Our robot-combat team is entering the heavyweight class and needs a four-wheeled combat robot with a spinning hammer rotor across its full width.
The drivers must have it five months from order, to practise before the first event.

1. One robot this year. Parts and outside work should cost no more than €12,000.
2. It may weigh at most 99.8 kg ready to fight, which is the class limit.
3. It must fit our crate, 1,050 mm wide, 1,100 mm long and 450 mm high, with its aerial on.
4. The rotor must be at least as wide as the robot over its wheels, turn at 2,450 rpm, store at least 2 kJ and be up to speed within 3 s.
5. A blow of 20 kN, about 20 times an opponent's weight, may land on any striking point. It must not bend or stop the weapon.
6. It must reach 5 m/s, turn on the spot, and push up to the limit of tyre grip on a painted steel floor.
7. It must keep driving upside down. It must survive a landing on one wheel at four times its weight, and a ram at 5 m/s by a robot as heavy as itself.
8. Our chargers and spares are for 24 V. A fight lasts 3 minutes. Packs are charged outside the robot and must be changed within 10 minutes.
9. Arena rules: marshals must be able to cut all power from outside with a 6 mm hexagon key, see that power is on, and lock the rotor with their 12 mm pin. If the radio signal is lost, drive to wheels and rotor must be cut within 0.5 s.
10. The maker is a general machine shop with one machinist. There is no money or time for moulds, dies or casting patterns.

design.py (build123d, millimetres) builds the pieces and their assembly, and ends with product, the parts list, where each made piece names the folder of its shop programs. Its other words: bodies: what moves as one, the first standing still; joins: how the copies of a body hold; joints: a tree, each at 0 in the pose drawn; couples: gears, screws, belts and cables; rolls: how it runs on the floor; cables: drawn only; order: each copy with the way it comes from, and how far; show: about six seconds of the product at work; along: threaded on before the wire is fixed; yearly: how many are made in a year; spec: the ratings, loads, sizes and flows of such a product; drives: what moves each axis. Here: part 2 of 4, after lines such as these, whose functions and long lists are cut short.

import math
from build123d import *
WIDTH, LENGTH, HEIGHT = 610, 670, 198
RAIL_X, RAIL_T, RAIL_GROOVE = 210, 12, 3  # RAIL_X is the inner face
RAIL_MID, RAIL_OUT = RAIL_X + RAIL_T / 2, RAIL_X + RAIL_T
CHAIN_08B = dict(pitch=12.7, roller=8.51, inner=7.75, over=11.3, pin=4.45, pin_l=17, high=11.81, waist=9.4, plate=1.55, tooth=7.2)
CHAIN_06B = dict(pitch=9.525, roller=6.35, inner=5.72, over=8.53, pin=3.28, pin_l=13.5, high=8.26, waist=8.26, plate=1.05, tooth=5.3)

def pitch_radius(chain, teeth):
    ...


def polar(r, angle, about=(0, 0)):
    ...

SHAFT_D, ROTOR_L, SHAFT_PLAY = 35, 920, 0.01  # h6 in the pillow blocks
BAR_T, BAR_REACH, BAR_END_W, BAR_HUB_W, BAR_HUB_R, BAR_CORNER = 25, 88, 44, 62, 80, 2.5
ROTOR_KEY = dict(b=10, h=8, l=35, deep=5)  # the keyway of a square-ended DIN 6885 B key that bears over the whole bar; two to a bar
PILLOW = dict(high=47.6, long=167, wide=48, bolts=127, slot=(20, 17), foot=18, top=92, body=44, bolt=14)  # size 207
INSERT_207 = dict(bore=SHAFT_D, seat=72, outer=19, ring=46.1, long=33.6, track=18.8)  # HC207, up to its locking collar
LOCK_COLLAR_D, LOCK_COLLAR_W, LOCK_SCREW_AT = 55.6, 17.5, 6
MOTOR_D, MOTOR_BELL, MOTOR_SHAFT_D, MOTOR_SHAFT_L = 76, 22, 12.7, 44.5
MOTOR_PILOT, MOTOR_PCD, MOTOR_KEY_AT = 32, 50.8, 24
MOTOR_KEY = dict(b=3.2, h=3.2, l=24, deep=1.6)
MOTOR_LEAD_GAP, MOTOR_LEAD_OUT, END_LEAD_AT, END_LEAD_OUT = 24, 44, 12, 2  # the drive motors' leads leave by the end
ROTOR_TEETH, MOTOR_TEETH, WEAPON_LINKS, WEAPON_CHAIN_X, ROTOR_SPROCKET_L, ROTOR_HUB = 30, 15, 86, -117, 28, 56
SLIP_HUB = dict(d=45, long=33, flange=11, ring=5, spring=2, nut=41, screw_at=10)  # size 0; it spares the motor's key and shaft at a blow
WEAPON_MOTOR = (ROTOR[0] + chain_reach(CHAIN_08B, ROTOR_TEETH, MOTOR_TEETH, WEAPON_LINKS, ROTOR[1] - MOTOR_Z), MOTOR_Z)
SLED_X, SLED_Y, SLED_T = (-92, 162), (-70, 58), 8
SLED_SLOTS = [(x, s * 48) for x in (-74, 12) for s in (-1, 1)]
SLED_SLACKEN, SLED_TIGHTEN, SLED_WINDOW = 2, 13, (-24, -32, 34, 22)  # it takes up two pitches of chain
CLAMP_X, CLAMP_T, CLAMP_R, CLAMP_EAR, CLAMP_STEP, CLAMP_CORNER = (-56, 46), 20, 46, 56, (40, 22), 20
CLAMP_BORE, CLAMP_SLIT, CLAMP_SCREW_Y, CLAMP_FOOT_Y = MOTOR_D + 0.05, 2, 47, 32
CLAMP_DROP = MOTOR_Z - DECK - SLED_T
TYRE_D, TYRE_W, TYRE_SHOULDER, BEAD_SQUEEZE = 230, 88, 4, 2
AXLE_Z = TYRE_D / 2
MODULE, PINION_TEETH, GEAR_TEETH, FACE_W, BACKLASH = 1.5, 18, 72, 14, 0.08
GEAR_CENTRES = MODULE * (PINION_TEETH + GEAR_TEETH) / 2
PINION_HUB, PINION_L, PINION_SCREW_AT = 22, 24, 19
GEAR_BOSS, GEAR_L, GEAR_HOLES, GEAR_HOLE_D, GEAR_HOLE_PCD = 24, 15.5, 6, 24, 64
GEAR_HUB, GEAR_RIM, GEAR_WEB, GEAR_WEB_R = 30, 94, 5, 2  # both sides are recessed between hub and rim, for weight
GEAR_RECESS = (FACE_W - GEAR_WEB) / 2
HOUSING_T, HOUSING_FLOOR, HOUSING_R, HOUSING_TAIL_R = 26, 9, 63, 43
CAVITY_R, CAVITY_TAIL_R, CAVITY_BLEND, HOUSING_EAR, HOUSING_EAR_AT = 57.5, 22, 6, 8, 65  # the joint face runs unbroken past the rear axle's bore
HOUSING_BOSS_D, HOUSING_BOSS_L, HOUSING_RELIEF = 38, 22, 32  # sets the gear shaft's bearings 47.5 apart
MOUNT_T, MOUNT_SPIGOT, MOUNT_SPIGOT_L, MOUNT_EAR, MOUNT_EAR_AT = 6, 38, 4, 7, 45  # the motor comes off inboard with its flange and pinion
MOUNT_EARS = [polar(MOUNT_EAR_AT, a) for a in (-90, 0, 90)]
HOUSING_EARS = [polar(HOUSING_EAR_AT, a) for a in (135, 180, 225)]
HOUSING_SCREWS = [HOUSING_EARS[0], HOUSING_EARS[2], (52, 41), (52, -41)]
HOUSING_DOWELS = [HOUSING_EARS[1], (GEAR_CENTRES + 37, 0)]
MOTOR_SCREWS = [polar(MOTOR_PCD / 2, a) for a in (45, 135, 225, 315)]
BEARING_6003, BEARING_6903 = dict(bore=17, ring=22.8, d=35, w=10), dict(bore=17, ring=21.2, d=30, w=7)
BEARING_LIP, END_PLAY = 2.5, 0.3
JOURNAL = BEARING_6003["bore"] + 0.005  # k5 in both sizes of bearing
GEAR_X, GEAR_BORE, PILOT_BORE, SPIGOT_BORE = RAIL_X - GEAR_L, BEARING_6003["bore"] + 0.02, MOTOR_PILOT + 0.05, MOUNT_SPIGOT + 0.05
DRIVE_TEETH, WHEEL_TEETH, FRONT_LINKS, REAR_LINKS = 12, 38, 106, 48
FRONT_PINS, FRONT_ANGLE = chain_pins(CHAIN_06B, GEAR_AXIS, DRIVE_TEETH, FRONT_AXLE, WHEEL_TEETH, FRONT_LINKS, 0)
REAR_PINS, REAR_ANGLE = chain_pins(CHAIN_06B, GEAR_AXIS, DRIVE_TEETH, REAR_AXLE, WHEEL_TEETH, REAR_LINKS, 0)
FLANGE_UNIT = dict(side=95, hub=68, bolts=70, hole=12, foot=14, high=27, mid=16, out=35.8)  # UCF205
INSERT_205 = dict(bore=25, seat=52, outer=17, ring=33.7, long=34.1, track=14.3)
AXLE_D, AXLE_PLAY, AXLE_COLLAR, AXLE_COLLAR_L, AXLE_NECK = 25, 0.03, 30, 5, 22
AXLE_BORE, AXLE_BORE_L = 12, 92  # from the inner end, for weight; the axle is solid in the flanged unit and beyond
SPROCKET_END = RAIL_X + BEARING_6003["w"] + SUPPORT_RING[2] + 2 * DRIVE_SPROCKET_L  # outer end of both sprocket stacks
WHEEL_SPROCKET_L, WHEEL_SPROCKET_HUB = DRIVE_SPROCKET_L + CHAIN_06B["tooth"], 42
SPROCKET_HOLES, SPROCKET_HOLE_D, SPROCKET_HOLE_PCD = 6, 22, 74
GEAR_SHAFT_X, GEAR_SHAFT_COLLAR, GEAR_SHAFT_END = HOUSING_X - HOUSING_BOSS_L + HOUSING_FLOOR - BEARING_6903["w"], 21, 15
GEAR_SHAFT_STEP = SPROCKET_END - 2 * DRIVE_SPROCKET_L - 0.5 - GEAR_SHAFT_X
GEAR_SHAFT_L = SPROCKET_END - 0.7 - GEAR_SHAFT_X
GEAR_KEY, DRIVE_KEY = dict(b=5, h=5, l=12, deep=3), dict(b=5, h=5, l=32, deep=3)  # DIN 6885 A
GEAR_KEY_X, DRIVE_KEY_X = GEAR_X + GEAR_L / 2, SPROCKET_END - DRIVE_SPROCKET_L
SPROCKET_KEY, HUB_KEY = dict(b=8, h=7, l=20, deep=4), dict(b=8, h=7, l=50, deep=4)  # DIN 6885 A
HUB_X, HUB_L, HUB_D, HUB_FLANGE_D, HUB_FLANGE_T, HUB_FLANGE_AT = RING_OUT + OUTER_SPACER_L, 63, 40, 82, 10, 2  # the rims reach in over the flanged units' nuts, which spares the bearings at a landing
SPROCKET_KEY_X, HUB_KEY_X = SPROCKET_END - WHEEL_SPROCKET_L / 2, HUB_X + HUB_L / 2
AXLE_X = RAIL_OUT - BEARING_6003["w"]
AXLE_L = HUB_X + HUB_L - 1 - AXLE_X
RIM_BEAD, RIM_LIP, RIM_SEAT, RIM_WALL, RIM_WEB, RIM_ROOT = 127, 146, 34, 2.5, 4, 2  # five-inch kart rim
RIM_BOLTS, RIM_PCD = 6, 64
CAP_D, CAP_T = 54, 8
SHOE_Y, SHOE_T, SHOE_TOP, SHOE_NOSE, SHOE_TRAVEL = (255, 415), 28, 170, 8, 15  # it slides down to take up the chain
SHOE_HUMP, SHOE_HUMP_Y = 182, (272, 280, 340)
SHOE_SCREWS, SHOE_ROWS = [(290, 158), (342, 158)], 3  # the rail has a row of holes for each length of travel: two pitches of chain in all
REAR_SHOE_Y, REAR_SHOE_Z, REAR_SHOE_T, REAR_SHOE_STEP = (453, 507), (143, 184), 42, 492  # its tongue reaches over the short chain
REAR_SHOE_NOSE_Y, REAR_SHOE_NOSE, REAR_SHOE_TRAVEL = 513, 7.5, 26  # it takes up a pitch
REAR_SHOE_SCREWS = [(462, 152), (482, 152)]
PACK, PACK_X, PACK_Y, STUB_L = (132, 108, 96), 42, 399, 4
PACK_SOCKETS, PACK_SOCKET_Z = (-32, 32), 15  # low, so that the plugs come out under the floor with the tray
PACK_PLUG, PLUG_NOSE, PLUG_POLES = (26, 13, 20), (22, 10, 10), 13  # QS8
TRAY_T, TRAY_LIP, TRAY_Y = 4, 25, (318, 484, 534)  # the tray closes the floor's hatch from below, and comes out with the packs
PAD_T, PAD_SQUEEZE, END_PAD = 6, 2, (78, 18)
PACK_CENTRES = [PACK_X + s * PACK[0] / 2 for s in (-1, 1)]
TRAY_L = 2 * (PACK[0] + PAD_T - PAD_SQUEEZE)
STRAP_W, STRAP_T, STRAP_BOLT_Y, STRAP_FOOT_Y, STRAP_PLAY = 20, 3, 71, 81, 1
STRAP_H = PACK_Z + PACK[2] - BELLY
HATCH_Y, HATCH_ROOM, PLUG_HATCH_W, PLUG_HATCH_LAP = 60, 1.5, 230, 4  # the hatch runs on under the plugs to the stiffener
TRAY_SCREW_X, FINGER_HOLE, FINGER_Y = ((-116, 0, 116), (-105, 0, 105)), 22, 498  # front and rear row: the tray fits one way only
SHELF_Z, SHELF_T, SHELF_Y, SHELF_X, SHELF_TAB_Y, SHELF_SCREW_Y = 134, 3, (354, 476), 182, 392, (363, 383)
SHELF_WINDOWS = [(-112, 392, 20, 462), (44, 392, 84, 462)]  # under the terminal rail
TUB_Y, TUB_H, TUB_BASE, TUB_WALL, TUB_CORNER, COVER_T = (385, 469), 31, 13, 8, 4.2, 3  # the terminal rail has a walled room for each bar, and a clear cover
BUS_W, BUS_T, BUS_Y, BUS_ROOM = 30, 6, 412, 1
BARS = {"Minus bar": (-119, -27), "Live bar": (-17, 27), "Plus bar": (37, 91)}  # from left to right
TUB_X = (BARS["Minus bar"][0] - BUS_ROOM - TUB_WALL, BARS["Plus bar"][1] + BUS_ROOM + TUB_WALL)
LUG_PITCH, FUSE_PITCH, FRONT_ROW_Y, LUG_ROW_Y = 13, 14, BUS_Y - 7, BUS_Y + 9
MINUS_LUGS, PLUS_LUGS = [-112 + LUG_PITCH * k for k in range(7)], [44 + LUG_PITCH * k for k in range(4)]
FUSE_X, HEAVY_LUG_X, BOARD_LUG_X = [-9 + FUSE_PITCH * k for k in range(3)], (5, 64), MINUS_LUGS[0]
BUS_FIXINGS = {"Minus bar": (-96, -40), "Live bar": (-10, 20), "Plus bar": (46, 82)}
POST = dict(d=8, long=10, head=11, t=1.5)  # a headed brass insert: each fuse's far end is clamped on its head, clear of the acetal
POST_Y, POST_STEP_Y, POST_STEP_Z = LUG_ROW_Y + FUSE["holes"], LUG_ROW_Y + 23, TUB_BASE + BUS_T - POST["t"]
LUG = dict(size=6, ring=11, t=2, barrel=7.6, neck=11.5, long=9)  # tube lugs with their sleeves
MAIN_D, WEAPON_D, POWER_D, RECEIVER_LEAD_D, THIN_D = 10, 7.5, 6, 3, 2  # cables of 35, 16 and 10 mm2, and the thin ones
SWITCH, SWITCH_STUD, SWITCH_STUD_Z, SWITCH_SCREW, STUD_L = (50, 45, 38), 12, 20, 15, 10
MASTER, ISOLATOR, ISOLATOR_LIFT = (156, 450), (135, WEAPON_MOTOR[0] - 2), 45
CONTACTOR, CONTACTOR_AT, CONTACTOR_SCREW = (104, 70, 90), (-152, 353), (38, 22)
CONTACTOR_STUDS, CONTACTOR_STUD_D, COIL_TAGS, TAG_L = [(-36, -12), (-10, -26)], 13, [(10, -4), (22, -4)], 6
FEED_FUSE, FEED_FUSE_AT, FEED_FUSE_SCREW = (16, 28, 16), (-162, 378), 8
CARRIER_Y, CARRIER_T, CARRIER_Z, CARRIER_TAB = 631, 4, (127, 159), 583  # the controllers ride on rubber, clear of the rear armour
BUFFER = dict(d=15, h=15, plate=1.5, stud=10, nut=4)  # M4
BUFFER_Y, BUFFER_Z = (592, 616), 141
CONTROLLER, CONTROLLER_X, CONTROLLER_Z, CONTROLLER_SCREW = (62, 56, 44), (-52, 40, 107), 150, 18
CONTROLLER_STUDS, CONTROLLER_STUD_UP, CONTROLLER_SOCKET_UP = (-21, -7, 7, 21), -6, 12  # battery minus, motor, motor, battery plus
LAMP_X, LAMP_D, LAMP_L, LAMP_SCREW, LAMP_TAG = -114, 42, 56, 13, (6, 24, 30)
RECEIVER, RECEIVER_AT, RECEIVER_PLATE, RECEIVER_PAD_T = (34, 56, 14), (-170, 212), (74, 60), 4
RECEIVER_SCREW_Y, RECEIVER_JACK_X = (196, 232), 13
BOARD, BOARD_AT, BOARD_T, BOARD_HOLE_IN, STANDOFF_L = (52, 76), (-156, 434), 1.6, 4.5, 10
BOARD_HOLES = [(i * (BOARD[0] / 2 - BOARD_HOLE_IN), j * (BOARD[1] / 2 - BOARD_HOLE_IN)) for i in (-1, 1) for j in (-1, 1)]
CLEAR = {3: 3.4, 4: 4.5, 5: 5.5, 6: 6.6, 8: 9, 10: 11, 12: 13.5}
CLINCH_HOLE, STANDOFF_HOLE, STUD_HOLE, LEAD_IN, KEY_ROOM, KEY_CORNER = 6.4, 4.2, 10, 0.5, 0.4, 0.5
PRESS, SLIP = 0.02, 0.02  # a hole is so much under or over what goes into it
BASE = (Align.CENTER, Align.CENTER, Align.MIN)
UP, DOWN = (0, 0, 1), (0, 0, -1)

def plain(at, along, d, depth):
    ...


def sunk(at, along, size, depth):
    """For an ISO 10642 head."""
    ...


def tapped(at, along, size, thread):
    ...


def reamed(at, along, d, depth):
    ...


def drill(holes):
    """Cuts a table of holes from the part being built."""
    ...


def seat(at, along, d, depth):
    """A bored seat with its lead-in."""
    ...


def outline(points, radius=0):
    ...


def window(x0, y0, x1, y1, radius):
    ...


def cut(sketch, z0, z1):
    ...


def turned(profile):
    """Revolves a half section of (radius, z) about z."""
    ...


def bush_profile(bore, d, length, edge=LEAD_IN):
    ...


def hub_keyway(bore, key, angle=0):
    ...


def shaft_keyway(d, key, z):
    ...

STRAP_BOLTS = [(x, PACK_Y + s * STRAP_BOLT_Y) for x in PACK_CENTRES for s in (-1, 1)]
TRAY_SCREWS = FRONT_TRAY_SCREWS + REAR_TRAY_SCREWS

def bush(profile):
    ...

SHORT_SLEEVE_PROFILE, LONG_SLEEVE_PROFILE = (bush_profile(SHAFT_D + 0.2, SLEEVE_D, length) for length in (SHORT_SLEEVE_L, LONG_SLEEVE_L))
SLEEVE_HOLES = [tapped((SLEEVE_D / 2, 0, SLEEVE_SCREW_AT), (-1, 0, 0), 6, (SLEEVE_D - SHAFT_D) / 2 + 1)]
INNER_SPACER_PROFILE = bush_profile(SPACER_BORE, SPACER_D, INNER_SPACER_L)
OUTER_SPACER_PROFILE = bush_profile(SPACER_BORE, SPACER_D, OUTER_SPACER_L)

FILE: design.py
def make_long_sleeve():
    with BuildPart() as sleeve:
        turned(LONG_SLEEVE_PROFILE)
        drill(SLEEVE_HOLES)
    return sleeve.part


def make_inner_spacer():
    return bush(INNER_SPACER_PROFILE)


def make_outer_spacer():
    return bush(OUTER_SPACER_PROFILE)


CLAMP_FEET = [(x + CLAMP_T / 2, s * CLAMP_FOOT_Y) for x in CLAMP_X for s in (-1, 1)]
ISOLATOR_FEET = [(ISOLATOR[0] + s * SWITCH_SCREW, ISOLATOR[1] - WEAPON_MOTOR[0]) for s in (-1, 1)]
SLED_HOLES = [sunk((*p, 0), UP, 6, SLED_T) for p in CLAMP_FEET] + [sunk((*p, 0), UP, 5, SLED_T) for p in ISOLATOR_FEET]


def sled_outline():
    with BuildSketch(mode=Mode.PRIVATE) as sketch:
        add(window(SLED_X[0], SLED_Y[0], SLED_X[1], SLED_Y[1], 8))
        add(window(*SLED_WINDOW, 10), mode=Mode.SUBTRACT)
        for x, y in SLED_SLOTS:  # open toward the edge
            with Locations((x, y - SLED_TIGHTEN + SLED_Y[1] / 2 if y > 0 else y + SLED_SLACKEN - SLED_Y[1] / 2)):
                SlotCenterToCenter(SLED_Y[1], CLEAR[8], rotation=90, mode=Mode.SUBTRACT)
    return sketch.sketch


def make_motor_plate():
    with BuildPart() as plate:
        extrude(sled_outline(), amount=SLED_T, dir=UP)
        drill(SLED_HOLES)
    return plate.part


CLAMP_HOLES = ([plain((CLAMP_SCREW_Y, CLAMP_STEP[1], CLAMP_T / 2), (0, -1, 0), CLEAR[6], CLAMP_STEP[1]), tapped((CLAMP_SCREW_Y, 0, CLAMP_T / 2), (0, -1, 0), 6, 16)]
               + [tapped((s * CLAMP_FOOT_Y, -CLAMP_DROP, CLAMP_T / 2), (0, 1, 0), 6, 15) for s in (-1, 1)])


def clamp_outline():
    r, (x, y), c = CLAMP_R, CLAMP_STEP, CLAMP_CORNER
    return outline([(-r, -CLAMP_DROP), (CLAMP_EAR, -CLAMP_DROP), (CLAMP_EAR, y), (x, y), (x, 2 * r - c - x), (r - c, r), (c - r, r), (-r, r - c)], 1.5)


def make_motor_clamp():
    with BuildPart() as clamp:
        extrude(clamp_outline(), amount=CLAMP_T, dir=UP)
        seat((0, 0, CLAMP_T), DOWN, CLAMP_BORE, CLAMP_T)
        Box(CLAMP_EAR, CLAMP_SLIT, CLAMP_T, align=(Align.MIN, Align.CENTER, Align.MIN), mode=Mode.SUBTRACT)
        drill(CLAMP_HOLES)
    return clamp.part


# ---------------------------------------------------------------- drive pieces
def ear_roots(sketch, ears, radius):
    """The corners where round ears meet a body."""
    corners = [v for v in sketch.vertices() if any(abs(math.dist((v.X, v.Y), ear) - radius) < 0.01 for ear in ears)]
    return [v for v in corners if not all(e.geom_type == GeomType.CIRCLE and abs(e.radius - radius) < 0.01 for e in sketch.edges() if e.distance_to(v) < 0.01)]


def housing_outline():
    lean = math.degrees(math.acos((HOUSING_R - HOUSING_TAIL_R) / GEAR_CENTRES))
    tail = (GEAR_CENTRES, 0)
    with BuildSketch(mode=Mode.PRIVATE) as sketch:
        with BuildLine():
            ThreePointArc(polar(HOUSING_R, lean), (-HOUSING_R, 0), polar(HOUSING_R, -lean))
            Line(polar(HOUSING_R, -lean), polar(HOUSING_TAIL_R, -lean, tail))
            ThreePointArc(polar(HOUSING_TAIL_R, -lean, tail), polar(HOUSING_TAIL_R, 0, tail), polar(HOUSING_TAIL_R, lean, tail))
            Line(polar(HOUSING_TAIL_R, lean, tail), polar(HOUSING_R, lean))
        make_face()
        ears = HOUSING_EARS + [(GEAR_CENTRES + x, y) for x, y in MOUNT_EARS]
        with Locations(*ears):
            Circle(HOUSING_EAR)
        fillet(ear_roots(sketch, ears, HOUSING_EAR), CAVITY_BLEND)
    return sketch.sketch


def housing_cavity():
    with BuildSketch(mode=Mode.PRIVATE) as sketch:
        Circle(CAVITY_R)
        with Locations((GEAR_CENTRES, 0)):
            Circle(CAVITY_TAIL_R)
        fillet([v for v in sketch.vertices() if abs(v.Y) > 1], CAVITY_BLEND)
    return sketch.sketch


HOUSING_HOLES = ([tapped((*p, HOUSING_T), DOWN, 5, 16) for p in HOUSING_SCREWS] + [reamed((*p, HOUSING_T), DOWN, 5 - PRESS, 12) for p in HOUSING_DOWELS]
                 + [tapped((GEAR_CENTRES + x, y, 0), UP, 5, 12) for x, y in MOUNT_EARS])
BOSS_SEAT = HOUSING_FLOOR - HOUSING_BOSS_L  # where the 6903 begins
MOUNT_HOLES = [plain((*p, MOUNT_T), DOWN, CLEAR[5], MOUNT_T) for p in MOUNT_EARS] + [sunk((*p, MOUNT_T), DOWN, 5, MOUNT_T) for p in MOTOR_SCREWS]


def make_gear_housing():
    with BuildPart() as housing:
        extrude(housing_outline(), amount=HOUSING_T, dir=UP)
        Cylinder(HOUSING_BOSS_D / 2, HOUSING_BOSS_L, align=(Align.CENTER, Align.CENTER, Align.MAX))
        cut(housing_cavity(), HOUSING_FLOOR, HOUSING_T)
        drill([plain((0, 0, HOUSING_FLOOR), DOWN, HOUSING_RELIEF, HOUSING_BOSS_L)])
        seat((0, 0, BOSS_SEAT), DOWN, BEARING_6903["d"], BEARING_6903["w"] + END_PLAY)
        seat((GEAR_CENTRES, 0, 0), UP, SPIGOT_BORE, HOUSING_FLOOR)
        drill([plain((0, 0, 0), DOWN, BEARING_6903["d"] - 2 * BEARING_LIP, HOUSING_BOSS_L)] + HOUSING_HOLES)
    return housing.part


def mount_outline():
    with BuildSketch(mode=Mode.PRIVATE) as sketch:
        Circle(MOUNT_EAR_AT - MOUNT_EAR + 3)
        with Locations(*MOUNT_EARS):
            Circle(MOUNT_EAR)
        fillet(ear_roots(sketch, MOUNT_EARS, MOUNT_EAR), CAVITY_BLEND)
    return sketch.sketch


def make_motor_flange():
    with BuildPart() as flange:
        extrude(mount_outline(), amount=MOUNT_T, dir=UP)
        Cylinder(MOUNT_SPIGOT / 2, MOUNT_T + MOUNT_SPIGOT_L, align=BASE)
        seat((0, 0, 0), UP, PILOT_BORE, MOUNT_T + MOUNT_SPIGOT_L)
        drill(MOUNT_HOLES)
    return flange.part


def involute(teeth):
    """A spur gear's outline at 20 degrees, with a tooth on +x."""
    pitch = MODULE * teeth / 2
    base, tip, root = pitch * math.cos(math.radians(20)), pitch + MODULE, pitch - 1.25 * MODULE
    unroll = lambda r: math.degrees(math.tan(math.acos(base / r)) - math.acos(base / r))
    half = lambda r: 90 / teeth - math.degrees(BACKLASH / 2 / pitch) + unroll(pitch) - unroll(max(r, base))
    start = max(base, root)
    radii = [start + (tip - start) * f for f in (0, 0.1, 0.3, 0.6, 1)]
    with BuildSketch(mode=Mode.PRIVATE) as sketch:
        with BuildLine():
            for a in (k * 360 / teeth for k in range(teeth)):
                for s in (-1, 1):
                    Spline(*[polar(r, a + s * half(r)) for r in radii])
                    if root < base:
                        Line(polar(root, a + s * half(root)), polar(base, a + s * half(base)))
                ThreePointArc(polar(tip, a - half(tip)), polar(tip, a), polar(tip, a + half(tip)))
                ThreePointArc(polar(root, a + half(root)), polar(root, a + 180 / teeth), polar(root, a + 360 / teeth - half(root)))
        make_face()
    return sketch.sketch


PINION_HOLES = [tapped((-PINION_HUB / 2, 0, PINION_SCREW_AT), (1, 0, 0), 4, 7)]
GEAR_LIGHTENING = [plain((*polar(GEAR_HOLE_PCD / 2, (k + 0.5) * 360 / GEAR_HOLES), FACE_W - GEAR_RECESS), DOWN, GEAR_HOLE_D, GEAR_WEB) for k in range(GEAR_HOLES)]


def make_pinion():
    with BuildPart() as pinion:
        extrude(involute(PINION_TEETH), amount=FACE_W, dir=UP)
        Cylinder(PINION_HUB / 2, PINION_L, align=BASE)
        seat((0, 0, PINION_L), DOWN, MOTOR_SHAFT_D, PINION_L)
        seat((0, 0, 0), UP, MOTOR_SHAFT_D, PINION_L)
        hub_keyway(MOTOR_SHAFT_D, MOTOR_KEY)
        drill(PINION_HOLES)
    return pinion.part


def make_gear():
    with BuildPart() as gear:
        extrude(involute(GEAR_TEETH), amount=FACE_W, dir=UP)
        Cylinder(GEAR_BOSS / 2, GEAR_L, align=BASE)
        with BuildSketch(Plane.XZ):
            with Locations(*[((GEAR_HUB + GEAR_RIM) / 4, z) for z in (0, FACE_W)]):
                RectangleRounded((GEAR_RIM - GEAR_HUB) / 2, 2 * GEAR_RECESS, GEAR_WEB_R)
        revolve(axis=Axis.Z, mode=Mode.SUBTRACT)
        seat((0, 0, GEAR_L), DOWN, GEAR_BORE, GEAR_L)
        seat((0, 0, 0), UP, GEAR_BORE, GEAR_L)
        hub_keyway(BEARING_6003["bore"], GEAR_KEY)
        drill(GEAR_LIGHTENING)
    return gear.part


def stepped(steps):
    """The half section of a shaft from (diameter, end of that step), with a lead-in on both ends and on each step down."""
    points, z = [(0, 0), (steps[0][0] / 2 - LEAD_IN, 0)], LEAD_IN
    for (d, end), (after, _) in zip(steps, steps[1:] + [(0, 0)]):
        points += [(d / 2, z), (d / 2, end)] if after > d else [(d / 2, z), (d / 2, end - LEAD_IN), (d / 2 - LEAD_IN, end)]
        z = end
    return points + [(0, z)]


GEAR_SHAFT_PROFILE = stepped([(JOURNAL, BEARING_6903["w"]), (GEAR_SHAFT_COLLAR, GEAR_X - GEAR_SHAFT_X), (JOURNAL, GEAR_SHAFT_STEP), (GEAR_SHAFT_END - 0.02, GEAR_SHAFT_L)])
GEAR_SHAFT_KEYS = [(BEARING_6003["bore"], GEAR_KEY, GEAR_KEY_X - GEAR_SHAFT_X), (GEAR_SHAFT_END, DRIVE_KEY, DRIVE_KEY_X - GEAR_SHAFT_X)]
GEAR_SHAFT_THREAD = tapped((0, 0, GEAR_SHAFT_L), DOWN, 5, 12)
AXLE_STEP = SPROCKET_END - WHEEL_SPROCKET_L - AXLE_X
AXLE_PROFILE = stepped([(JOURNAL, BEARING_6003["w"] + 0.5), (AXLE_NECK, AXLE_STEP - AXLE_COLLAR_L), (AXLE_COLLAR, AXLE_STEP), (AXLE_D - AXLE_PLAY, AXLE_L)])
AXLE_KEYS = [(AXLE_D, SPROCKET_KEY, SPROCKET_KEY_X - AXLE_X), (AXLE_D, HUB_KEY, HUB_KEY_X - AXLE_X)]
AXLE_THREAD = tapped((0, 0, AXLE_L), DOWN, 8, 20)
AXLE_LIGHTENING = plain((0, 0, 0), UP, AXLE_BORE, AXLE_BORE_L)


def keyed_shaft(profile, keys, *holes):
    with BuildPart() as shaft:
        turned(profile)
        for key in keys:
            shaft_keyway(*key)
        drill(holes)
    return shaft.part


def make_gear_shaft():
    return keyed_shaft(GEAR_SHAFT_PROFILE, GEAR_SHAFT_KEYS, GEAR_SHAFT_THREAD)


def make_axle():
    return keyed_shaft(AXLE_PROFILE, AXLE_KEYS, AXLE_THREAD, AXLE_LIGHTENING)


def sprocket_tip(chain, teeth):
    return round(pitch_radius(chain, teeth) + 0.3 * chain["roller"], 1)


def sprocket_blank(chain, teeth, bore, hub, length):
    """Half section: the teeth are centred on z = 0 and narrow to their tips, the hub points to +z."""
    t, tip, side, a = chain["tooth"] / 2, sprocket_tip(chain, teeth), round(0.1 * chain["pitch"], 1), bore / 2
    root, end = tip - 5, length - t
    return [(a + LEAD_IN, -t), (root, -t), (tip, side - t), (tip, t - side), (root, t), (hub / 2, t), (hub / 2, end - LEAD_IN), (hub / 2 - LEAD_IN, end), (a + LEAD_IN, end), (a, end - LEAD_IN), (a, LEAD_IN - t)]


def tooth_gap(chain, teeth):
    """The gap on +x, to ISO 606: a roller's seat between two flanks."""
    bed, flank, p = 0.505 * chain["roller"] + 0.05, 0.12 * chain["roller"] * (teeth + 2), pitch_radius(chain, teeth)
    span, r = 110 + 45 / teeth, sprocket_tip(chain, teeth) + 0.3
    end, (fx, fy) = polar(bed, span, (p, 0)), polar(bed + flank, span, (p, 0))
    far = math.hypot(fx, fy)
    tip = polar(r, math.degrees(math.atan2(fy, fx) - math.acos((far ** 2 + r ** 2 - flank ** 2) / (2 * far * r))))
    on = polar(flank, math.degrees(math.atan2(end[1] - fy, end[0] - fx) + math.atan2(tip[1] - fy, tip[0] - fx)) / 2, (fx, fy))
    other = lambda q: (q[0], -q[1])
    with BuildSketch(mode=Mode.PRIVATE) as gap:
        with BuildLine():
            ThreePointArc(end, (p - bed, 0), other(end))
            ThreePointArc(other(end), other(on), other(tip))
            Polyline(other(tip), (r + 6, -tip[1]), (r + 6, tip[1]), tip)
            ThreePointArc(tip, on, end)
        make_face()
    return gap.sketch


def sprocket(chain, teeth, bore, hub, length, key, holes=()):
    with BuildPart() as wheel:
        turned(sprocket_blank(chain, teeth, bore, hub, length))
        gap = tooth_gap(chain, teeth)
        with BuildSketch():
            with PolarLocations(0, teeth):
                add(gap)
        extrude(amount=chain["tooth"] / 2, both=True, mode=Mode.SUBTRACT)
        hub_keyway(bore, key)
        drill(holes)
    return wheel.part


SPROCKET_LIGHTENING = [plain((*polar(SPROCKET_HOLE_PCD / 2, k * 360 / SPROCKET_HOLES), -CHAIN_06B["tooth"] / 2), UP, SPROCKET_HOLE_D, CHAIN_06B["tooth"]) for k in range(SPROCKET_HOLES)]


def make_wheel_sprocket():
    return sprocket(CHAIN_06B, WHEEL_TEETH, AXLE_D, WHEEL_SPROCKET_HUB, WHEEL_SPROCKET_L, SPROCKET_KEY, SPROCKET_LIGHTENING)


RIM_SPOTS = [polar(RIM_PCD / 2, k * 360 / RIM_BOLTS) for k in range(RIM_BOLTS)]
HUB_FACE = HUB_FLANGE_AT + HUB_FLANGE_T
HUB_PROFILE = bush_profile(AXLE_D, HUB_D - 0.1, HUB_L)
HUB_PROFILE[3:3] = [(HUB_PROFILE[2][0], HUB_FLANGE_AT), (HUB_FLANGE_D / 2, HUB_FLANGE_AT), (HUB_FLANGE_D / 2, HUB_FACE), (HUB_PROFILE[2][0], HUB_FACE)]
HUB_HOLES = [tapped((*p, HUB_FACE), DOWN, 6, HUB_FLANGE_T) for p in RIM_SPOTS]
RIM_INSIDE, RIM_DEEP = RIM_BEAD / 2 - RIM_WALL, RIM_SEAT + RIM_WALL
RIM_PROFILE = [(HUB_D / 2 + LEAD_IN, 0), (RIM_BEAD / 2 - 1, 0), (RIM_BEAD / 2, 1), (RIM_BEAD / 2, RIM_SEAT), (RIM_LIP / 2, RIM_SEAT), (RIM_LIP / 2, RIM_DEEP), (RIM_INSIDE + 1, RIM_DEEP),
               (RIM_INSIDE, RIM_DEEP - 1), (RIM_INSIDE, RIM_WEB + RIM_ROOT), (RIM_INSIDE - RIM_ROOT, RIM_WEB), (HUB_D / 2 + LEAD_IN, RIM_WEB), (HUB_D / 2, RIM_WEB - LEAD_IN), (HUB_D / 2, LEAD_IN)]
RIM_HOLES = [plain((*p, 0), UP, CLEAR[6], RIM_WEB) for p in RIM_SPOTS]
CAP_SINK = sunk((0, 0, CAP_T), DOWN, 8, CAP_T)
CAP_PROFILE = [(0, 0), (CAP_D / 2, 0), (CAP_D / 2, CAP_T - 3), (CAP_D / 2 - 3, CAP_T), (0, CAP_T)]


def make_wheel_hub():
    with BuildPart() as hub:
        turned(HUB_PROFILE)
        hub_keyway(AXLE_D, HUB_KEY)
        drill(HUB_HOLES)
    return hub.part


def make_rim_half():
    with BuildPart() as rim:
        turned(RIM_PROFILE)
        drill(RIM_HOLES)
    return rim.part


def make_hub_cap():
    with BuildPart() as cap:
        turned(CAP_PROFILE)
        drill([CAP_SINK])
    return cap.part


def shoe_outline():
    """Its sole follows the upper run of the long chain."""
    run = sorted(p for p in FRONT_PINS if SHOE_Y[0] < p[0] < SHOE_Y[1] and p[1] > AXLE_Z)
    (y0, z0), (y1, z1) = run[0], run[-1]
    sole = lambda y: (y, round(z0 + (z1 - z0) * (y - y0) / (y1 - y0) + CHAIN_06B["high"] / 2 + 0.4, 1))
    a, b = sole(SHOE_Y[0] + 2 * SHOE_NOSE), sole(SHOE_Y[1] - 2 * SHOE_NOSE)
    with BuildSketch(mode=Mode.PRIVATE) as sketch:
        add(outline([a, b, (SHOE_Y[1], b[1] + SHOE_NOSE / 2), (SHOE_Y[1], b[1] + 2 * SHOE_NOSE), (SHOE_HUMP_Y[2], SHOE_HUMP), (SHOE_HUMP_Y[1], SHOE_HUMP), (SHOE_HUMP_Y[0], SHOE_TOP),
                     (SHOE_Y[0], SHOE_TOP), (SHOE_Y[0], a[1] + SHOE_NOSE)], 6))
        with Locations(*[(y, z + SHOE_TRAVEL / 2) for y, z in SHOE_SCREWS]):
            SlotCenterToCenter(SHOE_TRAVEL, CLEAR[6], rotation=90, mode=Mode.SUBTRACT)
    return sketch.sketch


def make_chain_shoe():
    with BuildPart() as shoe:
        extrude(shoe_outline(), amount=SHOE_T, dir=UP)
    return shoe.part


def rear_shoe_outline():
    """The round end of its tongue stands just over the upper run of the short chain."""
    (y0, z0), (y1, z1) = REAR_PINS[1], REAR_PINS[5]
    slope, r = math.atan2(z1 - z0, y1 - y0), REAR_SHOE_NOSE
    z = round(z0 + (REAR_SHOE_NOSE_Y - y0) * math.tan(slope) + (r + CHAIN_06B["high"] / 2 + 0.3) / math.cos(slope), 1)
    (front, back), (low, top) = REAR_SHOE_Y, REAR_SHOE_Z
    with BuildSketch(mode=Mode.PRIVATE) as sketch:
        with BuildLine():
            FilletPolyline((REAR_SHOE_NOSE_Y, z + r), (back, z + r), (back, top), (front, top), (front, low), (REAR_SHOE_STEP, low), (back - 2, z - r), (REAR_SHOE_NOSE_Y, z - r), radius=5.2)
            RadiusArc((REAR_SHOE_NOSE_Y, z - r), (REAR_SHOE_NOSE_Y + r, z), -r)
            RadiusArc((REAR_SHOE_NOSE_Y + r, z), (REAR_SHOE_NOSE_Y, z + r), -r)
        make_face()
        with Locations(*[(y, z + REAR_SHOE_TRAVEL / 2) for y, z in REAR_SHOE_SCREWS]):
            SlotCenterToCenter(REAR_SHOE_TRAVEL, CLEAR[6], rotation=90, mode=Mode.SUBTRACT)
    return sketch.sketch


def make_right_rear_shoe():
    with BuildPart() as shoe:
        extrude(rear_shoe_outline(), amount=REAR_SHOE_T, dir=UP)
        cut(window(REAR_SHOE_Y[0], 0, REAR_SHOE_STEP, HEIGHT, 0), SHOE_T, REAR_SHOE_T)
    return shoe.part


def make_left_rear_shoe():
    return mirror(make_right_rear_shoe(), about=Plane.XY)


# ---------------------------------------------------------------- pieces of the electrics
def folded(points, thickness, width):
    """A strip bent along its middle line, given as (x, z), at an inner radius of one thickness."""
    with BuildSketch(mode=Mode.PRIVATE) as section:
        with BuildLine():
            FilletPolyline(*points, radius=1.5 * thickness)
        trace(line_width=thickness)
    extrude(Plane.XZ * section.sketch, amount=width / 2, both=True)


TRAY_HOLES = [sunk((x - PACK_X, y - PACK_Y, -TRAY_T), UP, 5, TRAY_T) for x, y in STRAP_BOLTS + TRAY_SCREWS]
TRAY_LINE = [(s * (TRAY_L + TRAY_T) / 2, z) for s, z in ((-1, TRAY_LIP), (-1, -TRAY_T / 2), (1, -TRAY_T / 2), (1, TRAY_LIP))]
STRAP_HOLES = [plain((s * STRAP_BOLT_Y, 0, 0), UP, CLEAR[5], STRAP_T) for s in (-1, 1)]
STRAP_LEG = (PACK[1] + STRAP_PLAY + STRAP_T) / 2
STRAP_LINE = [(-STRAP_FOOT_Y, STRAP_T / 2), (-STRAP_LEG, STRAP_T / 2), (-STRAP_LEG, STRAP_H + STRAP_T / 2), (STRAP_LEG, STRAP_H + STRAP_T / 2), (STRAP_LEG, STRAP_T / 2), (STRAP_FOOT_Y, STRAP_T / 2)]


def tray_base():
    """It laps under the floor at the front, and under the stiffener at the rear."""
    wide, narrow, (front, step, rear) = TRAY_L / 2 - TRAY_T, PLUG_HATCH_W / 2 + PLUG_HATCH_LAP, (y - PACK_Y for y in TRAY_Y)
    half = [(wide, front), (wide, step), (narrow, step + wide - narrow), (narrow, rear)]
    return outline(half + [(-x, y) for x, y in half[::-1]], 6)


FINGER_HOLES = [plain((x - PACK_X, FINGER_Y - PACK_Y, 0), DOWN, FINGER_HOLE, TRAY_T) for x in PACK_CENTRES]


def make_battery_tray():
    with BuildPart() as tray:
        folded(TRAY_LINE, TRAY_T, PACK[1])
        extrude(tray_base(), amount=TRAY_T, dir=DOWN)
        drill(TRAY_HOLES + FINGER_HOLES)
    return tray.part


def make_battery_strap():
    with BuildPart() as strap:
        folded(STRAP_LINE, STRAP_T, STRAP_W)
        drill(STRAP_HOLES)
    return strap.part


def pad(length, width, thickness):
    with BuildPart() as foam:
        with BuildSketch():
            RectangleRounded(length, width, 4)
        extrude(amount=thickness)
    return foam.part


def make_battery_pad():
    return pad(2 * PACK[0] - 4, PACK[1] - 6, PAD_T)


def make_battery_end_pad():
    return pad(*END_PAD, PAD_T)


def make_receiver_pad():
    return pad(RECEIVER[0], RECEIVER[1], RECEIVER_PAD_T)


SHELF_SCREWS = [(s * RAIL_MID, y) for s in (-1, 1) for y in SHELF_SCREW_Y]
MASTER_SCREWS = [(MASTER[0] + s * SWITCH_SCREW, MASTER[1]) for s in (-1, 1)]
FEED_FUSE_SCREWS = [(FEED_FUSE_AT[0], FEED_FUSE_AT[1] + s * FEED_FUSE_SCREW) for s in (-1, 1)]
END_WALLS = (TUB_X[0] + TUB_WALL / 2, TUB_X[1] - TUB_WALL / 2)
TUB_SCREWS = [(x, sum(TUB_Y) / 2) for x in (*END_WALLS, BARS["Live bar"][1] + BUS_ROOM + TUB_WALL / 2)]
COVER_SCREWS = [(x, y) for x in END_WALLS for y in (TUB_Y[0] + 6, TUB_Y[1] - 6)]
STANDOFFS = [(BOARD_AT[0] + x, BOARD_AT[1] + y) for x, y in BOARD_HOLES]
STANDOFF_HOLES = [plain((*p, 0), UP, STANDOFF_HOLE, SHELF_T) for p in STANDOFFS]


def make_shelf():
    half = [(RAIL_OUT - 0.5, SHELF_Y[0]), (RAIL_OUT - 0.5, SHELF_TAB_Y), (RAIL_X - 6, SHELF_TAB_Y), (SHELF_X, SHELF_TAB_Y + 20), (SHELF_X, SHELF_Y[1])]
    with BuildPart() as shelf:
        with BuildSketch():
            add(outline(half + [(-x, y) for x, y in half[::-1]], 3))
            for box in SHELF_WINDOWS:
                add(window(*box, 10), mode=Mode.SUBTRACT)
            with Locations(*SHELF_SCREWS, *TUB_SCREWS, *MASTER_SCREWS, *FEED_FUSE_SCREWS):
                Circle(CLEAR[5] / 2, mode=Mode.SUBTRACT)
        extrude(amount=SHELF_T)
        drill(STANDOFF_HOLES)
    return shelf.part


def make_receiver_plate():
    with BuildPart() as plate:
        with BuildSketch():
            add(window(-RAIL_OUT, RECEIVER_AT[1] - RECEIVER_PLATE[1] / 2, RECEIVER_PLATE[0] - RAIL_OUT, RECEIVER_AT[1] + RECEIVER_PLATE[1] / 2, 4))
            with Locations(*[(-RAIL_MID, y) for y in RECEIVER_SCREW_Y]):
                Circle(CLEAR[5] / 2, mode=Mode.SUBTRACT)
        extrude(amount=SHELF_T)
    return plate.part


CARRIER_X = RAIL_X - BUFFER["h"]  # outer face of its tabs
CARRIER_W, CARRIER_MID = CARRIER_Z[1] - CARRIER_Z[0], sum(CARRIER_Z) / 2
CARRIER_LINE = [(s * (CARRIER_X - CARRIER_T / 2), z) for s, z in ((-1, CARRIER_Y - CARRIER_TAB), (-1, -CARRIER_T / 2), (1, -CARRIER_T / 2), (1, CARRIER_Y - CARRIER_TAB))]
CARRIED_X = [x + s * CONTROLLER_SCREW for x in CONTROLLER_X for s in (-1, 1)] + [LAMP_X + s * LAMP_SCREW for s in (-1, 1)]
CARRIER_HOLES = ([plain((x, CONTROLLER_Z - CARRIER_MID, -CARRIER_T), UP, CLEAR[5], CARRIER_T) for x in CARRIED_X]
                 + [plain((s * CARRIER_X, BUFFER_Z - CARRIER_MID, CARRIER_Y - y), (-s, 0, 0), CLEAR[4], CARRIER_T) for s in (-1, 1) for y in BUFFER_Y])


def make_controller_carrier():
    """Its face is z = 0, y is up, and its tabs point forward."""
    with BuildPart() as carrier:
        folded(CARRIER_LINE, CARRIER_T, CARRIER_W)
        drill(CARRIER_HOLES)
    return carrier.part

# Each screw into a bar: its place and its size. The packs' leads come first on the minus bar, then those of the left, right and weapon controller.
TERMINALS = ([(x, LUG_ROW_Y, 6) for x in MINUS_LUGS + FUSE_X + PLUS_LUGS] + [(BOARD_LUG_X, FRONT_ROW_Y, 6)] + [(x, FRONT_ROW_Y, 8) for x in HEAVY_LUG_X])
BUS_SCREWS = [(x, FRONT_ROW_Y) for row in BUS_FIXINGS.values() for x in row]
TUB_HOLES = ([tapped((*p, TUB_BASE), DOWN, 5, 9) for p in BUS_SCREWS] + [plain((x, y, TUB_BASE), DOWN, CLEAR[size], 5) for x, y, size in TERMINALS]
             + [plain((x, POST_Y, POST_STEP_Z), DOWN, POST["d"], POST["long"] + 1) for x in FUSE_X] + [tapped((*p, TUB_H), DOWN, 4, 11) for p in COVER_SCREWS])
TUB_FOOT_HOLES = [tapped((*p, 0), UP, 5, 15) for p in TUB_SCREWS]
# Where a lead or a lug's barrel passes a wall: x, the wall's y, the slot's width, and its floor over the bars. The slots pinch the bare leads.
TUB_SLOTS = ([(x, TUB_Y[1], POWER_D, LUG["barrel"] / 2 - POWER_D / 2) for x in MINUS_LUGS[:-1] + PLUS_LUGS] + [(MINUS_LUGS[-1], TUB_Y[1], WEAPON_D, 0)]
             + [(x, TUB_Y[1], width, 0) for x, width in zip(FUSE_X, (9.5, 9.5, 11))] + [(x, TUB_Y[0], 15, 0) for x in HEAVY_LUG_X] + [(BOARD_LUG_X, TUB_Y[0], 6, 0)])


def tub_outline():
    return window(TUB_X[0], TUB_Y[0], TUB_X[1], TUB_Y[1], 4)


def tub_rooms():
    """Each room and its floor; the live bar's has a step for the fuses' far ends."""
    room = lambda name, back: window(BARS[name][0] - BUS_ROOM, TUB_Y[0] + TUB_WALL, BARS[name][1] + BUS_ROOM, back, TUB_CORNER)
    return [(room("Live bar", TUB_Y[1] - TUB_WALL), POST_STEP_Z), *[(room(name, POST_STEP_Y if name == "Live bar" else TUB_Y[1] - TUB_WALL), TUB_BASE) for name in BARS]]


def make_terminal_rail():
    with BuildPart() as rail:
        extrude(tub_outline(), amount=TUB_H, dir=UP)
        for room, floor in tub_rooms():
            cut(room, floor, TUB_H)
        for x, y, width, rise in TUB_SLOTS:
            cut(window(x - width / 2, y - TUB_WALL - 3, x + width / 2, y + TUB_WALL + 3, 0), TUB_BASE + BUS_T + rise, TUB_H)
        drill(TUB_HOLES + TUB_FOOT_HOLES)
    return rail.part


def make_bus_cover():
    with BuildPart() as cover:
        with BuildSketch():
            add(tub_outline())
            with Locations(*COVER_SCREWS):
                Circle(CLEAR[4] / 2, mode=Mode.SUBTRACT)
        extrude(amount=COVER_T)
    return cover.part


def bus_holes(name):
    start, end = BARS[name]
    return ([tapped((x, y - BUS_Y, BUS_T / 2), DOWN, size, BUS_T) for x, y, size in TERMINALS if start < x < end]
            + [sunk((x, FRONT_ROW_Y - BUS_Y, BUS_T / 2), DOWN, 5, BUS_T) for x in BUS_FIXINGS[name]])


def bus_bar(name):
    with BuildPart() as bar:
        extrude(window(BARS[name][0], -BUS_W / 2, BARS[name][1], BUS_W / 2, 0), amount=BUS_T / 2, both=True)
        drill(bus_holes(name))
    return bar.part


def make_minus_bar():
    return bus_bar("Minus bar")


def make_live_bar():
    return bus_bar("Live bar")


def make_plus_bar():
    return bus_bar("Plus bar")


def make_control_board():
    with BuildPart() as board:
        with BuildSketch():
            Rectangle(*BOARD)
            with Locations(*BOARD_HOLES):
                Circle(3.2 / 2, mode=Mode.SUBTRACT)
        extrude(amount=BOARD_T)
    return board.part


# ---------------------------------------------------------------- bought parts
SOCKET = {3: 2.5, 4: 3, 5: 4, 6: 5, 8: 6, 10: 8}
SMALL_SOCKET = {4: 2.5, 5: 3, 6: 4, 8: 5, 10: 6}
CAP_HEAD, BUTTON_HEAD, PAN_HEAD = {5: 8.5, 6: 10, 10: 16}, {4: (7.6, 2.2), 5: (9.5, 2.75), 6: (10.5, 3.3), 8: (14, 4.4)}, {3: (5.6, 2.4)}
HEXAGON, BOLT_HEAD, NUT_HEIGHT = {5: 8, 6: 10, 8: 13, 10: 16, 12: 18, 14: 21}, {6: 4, 12: 7.5, 14: 8.8}, {5: (4.7, 6.2), 8: (6.8, 9.2), 10: (8.4, 11.4)}


def hexagon(flats, z0, z1, mode=Mode.ADD):
    with BuildSketch(Plane.XY.offset(z0), mode=Mode.PRIVATE) as section:
        RegularPolygon(flats / math.sqrt(3), 6)
    extrude(section.sketch, amount=z1 - z0, mode=mode)


def screw(size, length, head, socket=0, depth=0):
    """A shank toward -z under a head given as (radius, z)."""
    with BuildPart() as part:
        turned([(0, -length), (size / 2 - 0.5, -length), (size / 2, 0.5 - length), *head, (0, head[-1][1])])
        if socket:
            hexagon(socket, head[-1][1] - depth, head[-1][1], Mode.SUBTRACT)
    return part.part


def cap_screw(size, length):
    r = CAP_HEAD[size] / 2
    return screw(size, length, [(size / 2, 0), (r, 0), (r, 0.9 * size), (r - 0.1 * size, size)], SOCKET[size], 0.55 * size)


def button_screw(size, length):
    d, h = BUTTON_HEAD[size]
    return screw(size, length, [(size / 2, 0), (d / 2, 0), (d / 2, 0.15 * h), (0.45 * d, 0.45 * h), (0.35 * d, 0.78 * h), (0.23 * d, h)], SMALL_SOCKET[size], 0.6 * h)


def sunk_screw(size, length):
    return screw(size, length, [(size / 2, -0.62 * size), (1.12 * size, 0)], SMALL_SOCKET[size], 0.42 * size)


def set_screw(size, length):
    return screw(size, length, [(size / 2, 0)], size / 2, 0.4 * size)


def pan_screw(size, length):
    d, h = PAN_HEAD[size]
    with BuildPart() as part:
        add(screw(size, length, [(size / 2, 0), (d / 2, 0), (d / 2, 0.45 * h), (0.3 * d, h)]))
        with Locations(Pos(0, 0, h), Pos(0, 0, h) * Rot(0, 0, 90)):
            Box(0.5 * d, 0.1 * d, h, mode=Mode.SUBTRACT)
    return part.part


def hex_bolt(size, length):
    with BuildPart() as part:
        add(screw(size, length, [(size / 2, 0)]))
        hexagon(HEXAGON[size], 0, BOLT_HEAD[size])
    return part.part


def lock_nut(size):
    body, top = NUT_HEIGHT[size]
    with BuildPart() as nut:
        hexagon(HEXAGON[size], 0, body)
        with Locations((0, 0, body)):
            Cone(0.47 * HEXAGON[size], 0.4 * HEXAGON[size], top - body, align=BASE)
        Cylinder(size / 2, top, align=BASE, mode=Mode.SUBTRACT)
    return nut.part


def ring(bore, d, length):
    return bush([(bore / 2, 0), (d / 2, 0), (d / 2, length), (bore / 2, length)])


def dowel(d, length):
    return bush(stepped([(d, length)]))


def clinch_nut():
    return bush([(2.5, -0.9), (CLINCH_HOLE / 2, -0.9), (CLINCH_HOLE / 2, 0), (4.35, 0), (4.35, 2), (2.5, 2)])


def clinch_stud(size, length):
    # its flush head and the groove that the sheet flows into are left out
    return bush([(0, 0), (size / 2, 0), (size / 2, length - 0.6), (size / 2 - 0.6, length), (0, length)])


BUFFER_R, BUFFER_BUSH_R, BUFFER_BUSH_Z = BUFFER["d"] / 2, 3.1, BUFFER["h"] - BUFFER["nut"] - 1


def make_buffer_stud():
    return screw(4, BUFFER["stud"], [(2, 0), (BUFFER_R - 0.3, 0), (BUFFER_R - 0.3, BUFFER["plate"])])


def make_buffer_rubber():
    low, high = BUFFER["plate"], BUFFER["h"] - BUFFER["plate"]
    return bush([(0, low), (BUFFER_R, low), (BUFFER_R, high), (BUFFER_BUSH_R, high), (BUFFER_BUSH_R, BUFFER_BUSH_Z), (0, BUFFER_BUSH_Z)])


def make_buffer_nut():
    top, under, floor = BUFFER["h"], BUFFER["h"] - BUFFER["plate"], BUFFER["h"] - BUFFER["nut"]
    return bush([(0, BUFFER_BUSH_Z), (BUFFER_BUSH_R, BUFFER_BUSH_Z), (BUFFER_BUSH_R, under), (BUFFER_R - 0.3, under), (BUFFER_R - 0.3, top), (2, top), (2, floor), (0, floor)])


def parallel_key(key):
    with BuildPart() as part:
        with BuildSketch():
            SlotOverall(key["l"], key["b"])
        extrude(amount=key["h"])
    return part.part


def make_rotor_key():
    with BuildPart() as key:
        Box(BAR_T, ROTOR_KEY["b"], ROTOR_KEY["h"], align=BASE)
    return key.part


def inner_race(bearing):
    return bush(bush_profile(bearing["bore"], bearing["ring"], bearing["w"], 0.3))


def outer_race(bearing):
    # balls and seals are drawn with the outer ring
    a, b, c, w = bearing["ring"] / 2 + 0.05, bearing["d"] / 2 - BEARING_LIP, bearing["d"] / 2, bearing["w"]
    return bush([(a, 0.3), (b, 0.3), (b, 0), (c, 0), (c, w), (b, w), (b, w - 0.3), (a, w - 0.3)])


def insert_outer(insert):
    with BuildPart() as part:
        Sphere(insert["seat"] / 2)
        Cylinder(insert["seat"], insert["outer"], mode=Mode.INTERSECT)
        Cylinder(insert["ring"] / 2 + 0.05, insert["outer"], mode=Mode.SUBTRACT)
        Torus(insert["ring"] / 2 + 2, 4)  # the row of balls
    return part.part


def insert_inner(insert):
    with BuildPart() as part:
        turned(bush_profile(insert["bore"], insert["ring"], insert["long"]))
        with Locations((0, 0, insert["track"])):
            Torus(insert["ring"] / 2 + 2, 4.05, mode=Mode.SUBTRACT)
    return part.part


def make_locking_collar():
    # the eccentric recess that cams it tight on the inner ring is left out
    with BuildPart() as collar:
        turned(bush_profile(SHAFT_D, LOCK_COLLAR_D, LOCK_COLLAR_W, 1))
        drill([plain((0, 0, LOCK_SCREW_AT), (1, 0, 0), 8, LOCK_COLLAR_D)])
    return collar.part


def make_pillow_housing():
    high, foot, hub = PILLOW["high"], PILLOW["foot"], PILLOW["top"] - PILLOW["high"]
    with BuildPart() as housing:
        with BuildSketch():
            RectangleRounded(PILLOW["long"], PILLOW["wide"], 0.42 * PILLOW["wide"])
        extrude(amount=foot)
        fillet(housing.edges().group_by(Axis.Z)[-1], 2)
        with BuildSketch(Plane.XZ):
            with Locations((0, high)):
                Circle(hub)
            Polygon((-0.97 * hub, foot - 2), (0.97 * hub, foot - 2), (0.97 * hub, high), (-0.97 * hub, high), align=None)
        extrude(amount=PILLOW["body"] / 2, both=True)
        with Locations(Pos(0, 0, high) * Rot(0, 40, 0)):  # grease nipple
            Cylinder(3.5, hub + 3, align=BASE)
            Cylinder(2.2, hub + 7, align=BASE)
        with Locations((0, 0, high)):
            Sphere(INSERT_207["seat"] / 2 + 0.05, mode=Mode.SUBTRACT)
        Box(1.7 * hub, PILLOW["wide"] - 14, 0.6 * foot, mode=Mode.SUBTRACT)
        with BuildSketch():
            with GridLocations(PILLOW["bolts"], 0, 2, 1):
                SlotOverall(*PILLOW["slot"])
        extrude(amount=foot, mode=Mode.SUBTRACT)
    return housing.part


def make_flange_housing():
    unit = FLANGE_UNIT
    with BuildPart() as housing:
        with BuildSketch():
            RectangleRounded(unit["side"], unit["side"], (unit["side"] - unit["bolts"]) / 2)
        extrude(amount=unit["foot"])
        fillet(housing.edges().group_by(Axis.Z)[-1], 1.5)
        with Locations((0, 0, unit["foot"])):
            Cone(unit["hub"] / 2 - 0.5, 0.46 * unit["hub"], unit["high"] - unit["foot"], align=BASE)
        with Locations(Pos(0, 0, 21.5) * Rot(0, 90, 0)):  # grease nipple
            Cylinder(3.5, unit["hub"] / 2 + 4, align=BASE)
            Cylinder(2.2, unit["hub"] / 2 + 8, align=BASE)
        with Locations((0, 0, unit["mid"])):
            Sphere(INSERT_205["seat"] / 2 + 0.05, mode=Mode.SUBTRACT)
        Cylinder(0.42 * unit["side"], 0.7 * unit["foot"], mode=Mode.SUBTRACT)
        with GridLocations(unit["bolts"], unit["bolts"], 2, 2):
            Cylinder(unit["hole"] / 2, 3 * unit["foot"], mode=Mode.SUBTRACT)
    return housing.part


def make_tyre():
    # carcass and foam insert are one solid here
    bead, lip, r, w = RIM_BEAD / 2 - 1.5, RIM_LIP / 2 + 2, TYRE_D / 2, TYRE_W / 2  # the beads grip the rim, and its lips squeeze them
    half = [(bead, RIM_SEAT + BEAD_SQUEEZE), (lip, RIM_SEAT + BEAD_SQUEEZE), (lip + 8, w - 3), (r, w)]
    with BuildPart() as tyre:
        with BuildSketch(Plane.XZ) as section:
            add(outline(half + [(x, -y) for x, y in half[::-1]]))
            fillet([v for v in section.vertices() if v.X > lip + 1], TYRE_SHOULDER)
        revolve(axis=Axis.Z)
    return tyre.part


def chain_link(chain, inner):
    pitch, half = chain["pitch"], chain["over"] / 2
    plates = (-half, chain["inner"] / 2) if inner else (-half - 0.05 - chain["plate"], half + 0.05)
    with BuildPart() as link:
        with BuildSketch(*[Plane.XY.offset(z) for z in plates]):
            SlotCenterToCenter(pitch, chain["high"])
            if chain["waist"] < chain["high"]:
                with GridLocations(0, chain["waist"] + pitch, 1, 2):
                    Circle(pitch / 2, mode=Mode.SUBTRACT)
        extrude(amount=half - chain["inner"] / 2 if inner else chain["plate"])
        with GridLocations(pitch, 0, 2, 1):
            if inner:
                Cylinder(chain["roller"] / 2, chain["inner"])
                Cylinder(chain["pin"] / 2 + 0.05, chain["over"], mode=Mode.SUBTRACT)
            else:
                Cylinder(chain["pin"] / 2, chain["pin_l"])
    return link.part.solid()


def roller_chain(chain, pins):
    """Inner and outer links in turn, closed to a loop."""
    links = [chain_link(chain, inner) for inner in (True, False)]
    places = [Location(((a + c) / 2, (b + d) / 2, 0), (0, 0, math.degrees(math.atan2(d - b, c - a)))) for (a, b), (c, d) in zip(pins, pins[1:] + pins[:1])]
    return Part(Compound([links[k % 2].moved(place) for k, place in enumerate(places)]).wrapped)


def motor_can(length):
    """Steel can with its magnets; the motor's face is z = 0 and its shaft points to +z."""
    return bush([(25.5, MOTOR_BELL - length), (MOTOR_D / 2, MOTOR_BELL - length), (MOTOR_D / 2, -MOTOR_BELL), (25.5, -MOTOR_BELL)])


def motor_ends(length, leads_at_end):
    # both cast ends stand as one piece
    r, bore = MOTOR_D / 2, MOTOR_SHAFT_D / 2 + 0.05
    with BuildPart() as ends:
        turned([(bore, 2), (MOTOR_PILOT / 2, 2), (MOTOR_PILOT / 2, 0), (r - 1, 0), (r, -1), (r, -MOTOR_BELL), (bore, -MOTOR_BELL)])
        turned([(bore, MOTOR_BELL - length), (r, MOTOR_BELL - length), (r, 1 - length), (r - 1, -length), (bore, -length)])
        for y in (-MOTOR_LEAD_GAP / 2, MOTOR_LEAD_GAP / 2):  # lead outlets of the brush gear
            if leads_at_end:
                stud((END_LEAD_AT, y, -length), DOWN, 10, END_LEAD_OUT)
            else:
                stud((20, y, MOTOR_BELL / 2 - length), (1, 0, 0), 10, MOTOR_LEAD_OUT - 20)
        drill([plain((*p, 0), DOWN, 5, 14) for p in MOTOR_SCREWS])
    return ends.part


def motor_armature(length, shaft):
    r, back, front = MOTOR_SHAFT_D / 2, MOTOR_BELL + 0.3 - length, -MOTOR_BELL - 0.3  # the rear shaft is cut off
    with BuildPart() as armature:
        turned([(0, -length), (r, -length), (r, back), (14, back), (14, back + 14), (25, back + 16), (25, front - 4), (14, front), (r, front), (r, shaft - 0.5), (r - 0.5, shaft), (0, shaft)])
        shaft_keyway(MOTOR_SHAFT_D, MOTOR_KEY, MOTOR_KEY_AT)
    return armature.part


ROTOR_SET_SCREW_AT = ROTOR_SPROCKET_L / 2


def make_rotor_sprocket():
    return sprocket(CHAIN_08B, ROTOR_TEETH, SHAFT_D, ROTOR_HUB, ROTOR_SPROCKET_L, ROTOR_KEY, [plain((-ROTOR_HUB / 2, 0, ROTOR_SET_SCREW_AT), (1, 0, 0), 6, ROTOR_HUB / 2)])


def make_motor_sprocket():
    """A plate sprocket between the two linings of its slip hub."""
    hub, tooth = SLIP_HUB, CHAIN_08B["tooth"]
    r, ring_end, end = hub["d"] / 2, -tooth / 2 - hub["ring"], tooth / 2 + hub["flange"] - hub["long"]
    with BuildPart() as unit:
        add(sprocket(CHAIN_08B, MOTOR_TEETH, MOTOR_SHAFT_D, hub["d"], tooth + hub["flange"], MOTOR_KEY, [plain((-r, 0, hub["screw_at"]), (1, 0, 0), 4, r)]))
        turned([(0, -tooth / 2), (r, -tooth / 2), (r, ring_end), (r - 4, ring_end - hub["spring"]), (0, ring_end - hub["spring"])])  # pressure ring and disc springs
        hexagon(hub["nut"], end, ring_end - hub["spring"])  # sets the torque
        seat((0, 0, end), UP, MOTOR_SHAFT_D, hub["long"])
        hub_keyway(MOTOR_SHAFT_D, MOTOR_KEY)
    return unit.part


def case(size, radius):
    """A moulded case that stands on z = 0."""
    extrude(window(-size[0] / 2, -size[1] / 2, size[0] / 2, size[1] / 2, radius), amount=size[2], dir=UP)


def stud(at, along, d, length):
    with Locations(Plane(origin=at, z_dir=along)):
        Cylinder(d / 2, length, align=BASE)


def make_battery_pack():
    with BuildPart() as pack:
        Box(*PACK, align=BASE)
        fillet(pack.edges().filter_by(Axis.Z), 13)
        fillet(pack.edges().group_by(Axis.Z)[0] + pack.edges().group_by(Axis.Z)[-1], 2.5)
        with Locations(*[Plane(origin=(x, PACK[1] / 2 + STUB_L, PACK_SOCKET_Z), x_dir=(1, 0, 0), z_dir=(0, -1, 0)) for x in PACK_SOCKETS]):
            Box(*PACK_PLUG[:2], 2 * STUB_L, align=BASE)  # a keyed socket for each string of cells
            Box(PLUG_NOSE[0] - 2 * PRESS, PLUG_NOSE[1] - 2 * PRESS, PLUG_NOSE[2], align=BASE, mode=Mode.SUBTRACT)
    return pack.part


def make_pack_plug():
    with BuildPart() as plug_body:
        case(PACK_PLUG, 2)
        Box(*PLUG_NOSE, align=(Align.CENTER, Align.CENTER, Align.MAX))  # its keyed shape and pins are left out
    return plug_body.part


def make_power_switch():
    with BuildPart() as switch:
        case(SWITCH, 5)
        stud((0, 0, SWITCH[2]), UP, 20, 4)
        hexagon(6, SWITCH[2] - 4, SWITCH[2] + 4, Mode.SUBTRACT)
        for s in (-1, 1):
            stud((s * SWITCH_STUD, -SWITCH[1] / 2, SWITCH_STUD_Z), (0, -1, 0), 12, STUD_L)
        drill([plain((s * SWITCH_SCREW, 0, 0), UP, 5, 12) for s in (-1, 1)])
    return switch.part


def make_contactor():
    with BuildPart() as contactor:
        case(CONTACTOR, 8)
        chamfer(contactor.edges().group_by(Axis.Z)[-1], 3)
        for x, y in CONTACTOR_STUDS:
            stud((x, y, CONTACTOR[2]), UP, CONTACTOR_STUD_D, STUD_L)
        for x, y in COIL_TAGS:
            stud((x, y, CONTACTOR[2]), UP, 5, TAG_L)
        drill([plain((s * CONTACTOR_SCREW[0], s * CONTACTOR_SCREW[1], 0), UP, 5, 12) for s in (-1, 1)])
    return contactor.part


def make_speed_controller():
    """Its base is z = 0, y is up, and the terminals face +z."""
    wide, deep, high = CONTROLLER
    with BuildPart() as box:
        case((wide, high, deep), 5)
        fillet(box.edges().group_by(Axis.Z)[-1], 2)
        with Locations((0, high / 2, deep / 2)):
            with GridLocations(8, 0, 6, 1):
                Box(3, 3, deep - 24, mode=Mode.SUBTRACT)  # cooling ribs
        for x in CONTROLLER_STUDS:
            stud((x, CONTROLLER_STUD_UP, deep), UP, 8, TAG_L)
        with Locations((0, CONTROLLER_SOCKET_UP, deep)):
            Box(10, 5, TAG_L, align=BASE)  # keyed signal socket
        drill([plain((s * CONTROLLER_SCREW, 0, 0), UP, 5, 12) for s in (-1, 1)])
    return box.part


def make_power_lamp():
    r = LAMP_D / 2
    with BuildPart() as lamp:
        turned([(0, 0), (r, 0), (r, 34), (r - 2, 34), (r - 3, LAMP_L), (0, LAMP_L)])
        fillet(lamp.edges().group_by(Axis.Z)[-1], 10)
        case((LAMP_D, LAMP_D, 6), 6)  # cast base
        for s in (-1, 1):
            stud((10 - LAMP_TAG[1], s * LAMP_TAG[0], LAMP_TAG[2]), (-1, 0, 0), 4, 10)
        drill([plain((s * LAMP_SCREW, 0, 0), UP, 5, 12) for s in (-1, 1)])
    return lamp.part


def make_receiver():
    with BuildPart() as receiver:
        case(RECEIVER, 3)
        with Locations((0, 0, RECEIVER[2])):
            with GridLocations(0, 22, 1, 2):
                Box(RECEIVER[0] - 8, 18, 1, mode=Mode.SUBTRACT)
        with Locations((0, RECEIVER[1] / 2, RECEIVER[2] / 2)):
            Box(18, 2 * STUB_L, 6)  # keyed channel socket
        stud((RECEIVER_JACK_X, RECEIVER[1] / 2 - 1, RECEIVER[2] / 2), (0, 1, 0), 4, STUB_L + 1)  # for the aerial's lead
    return receiver.part
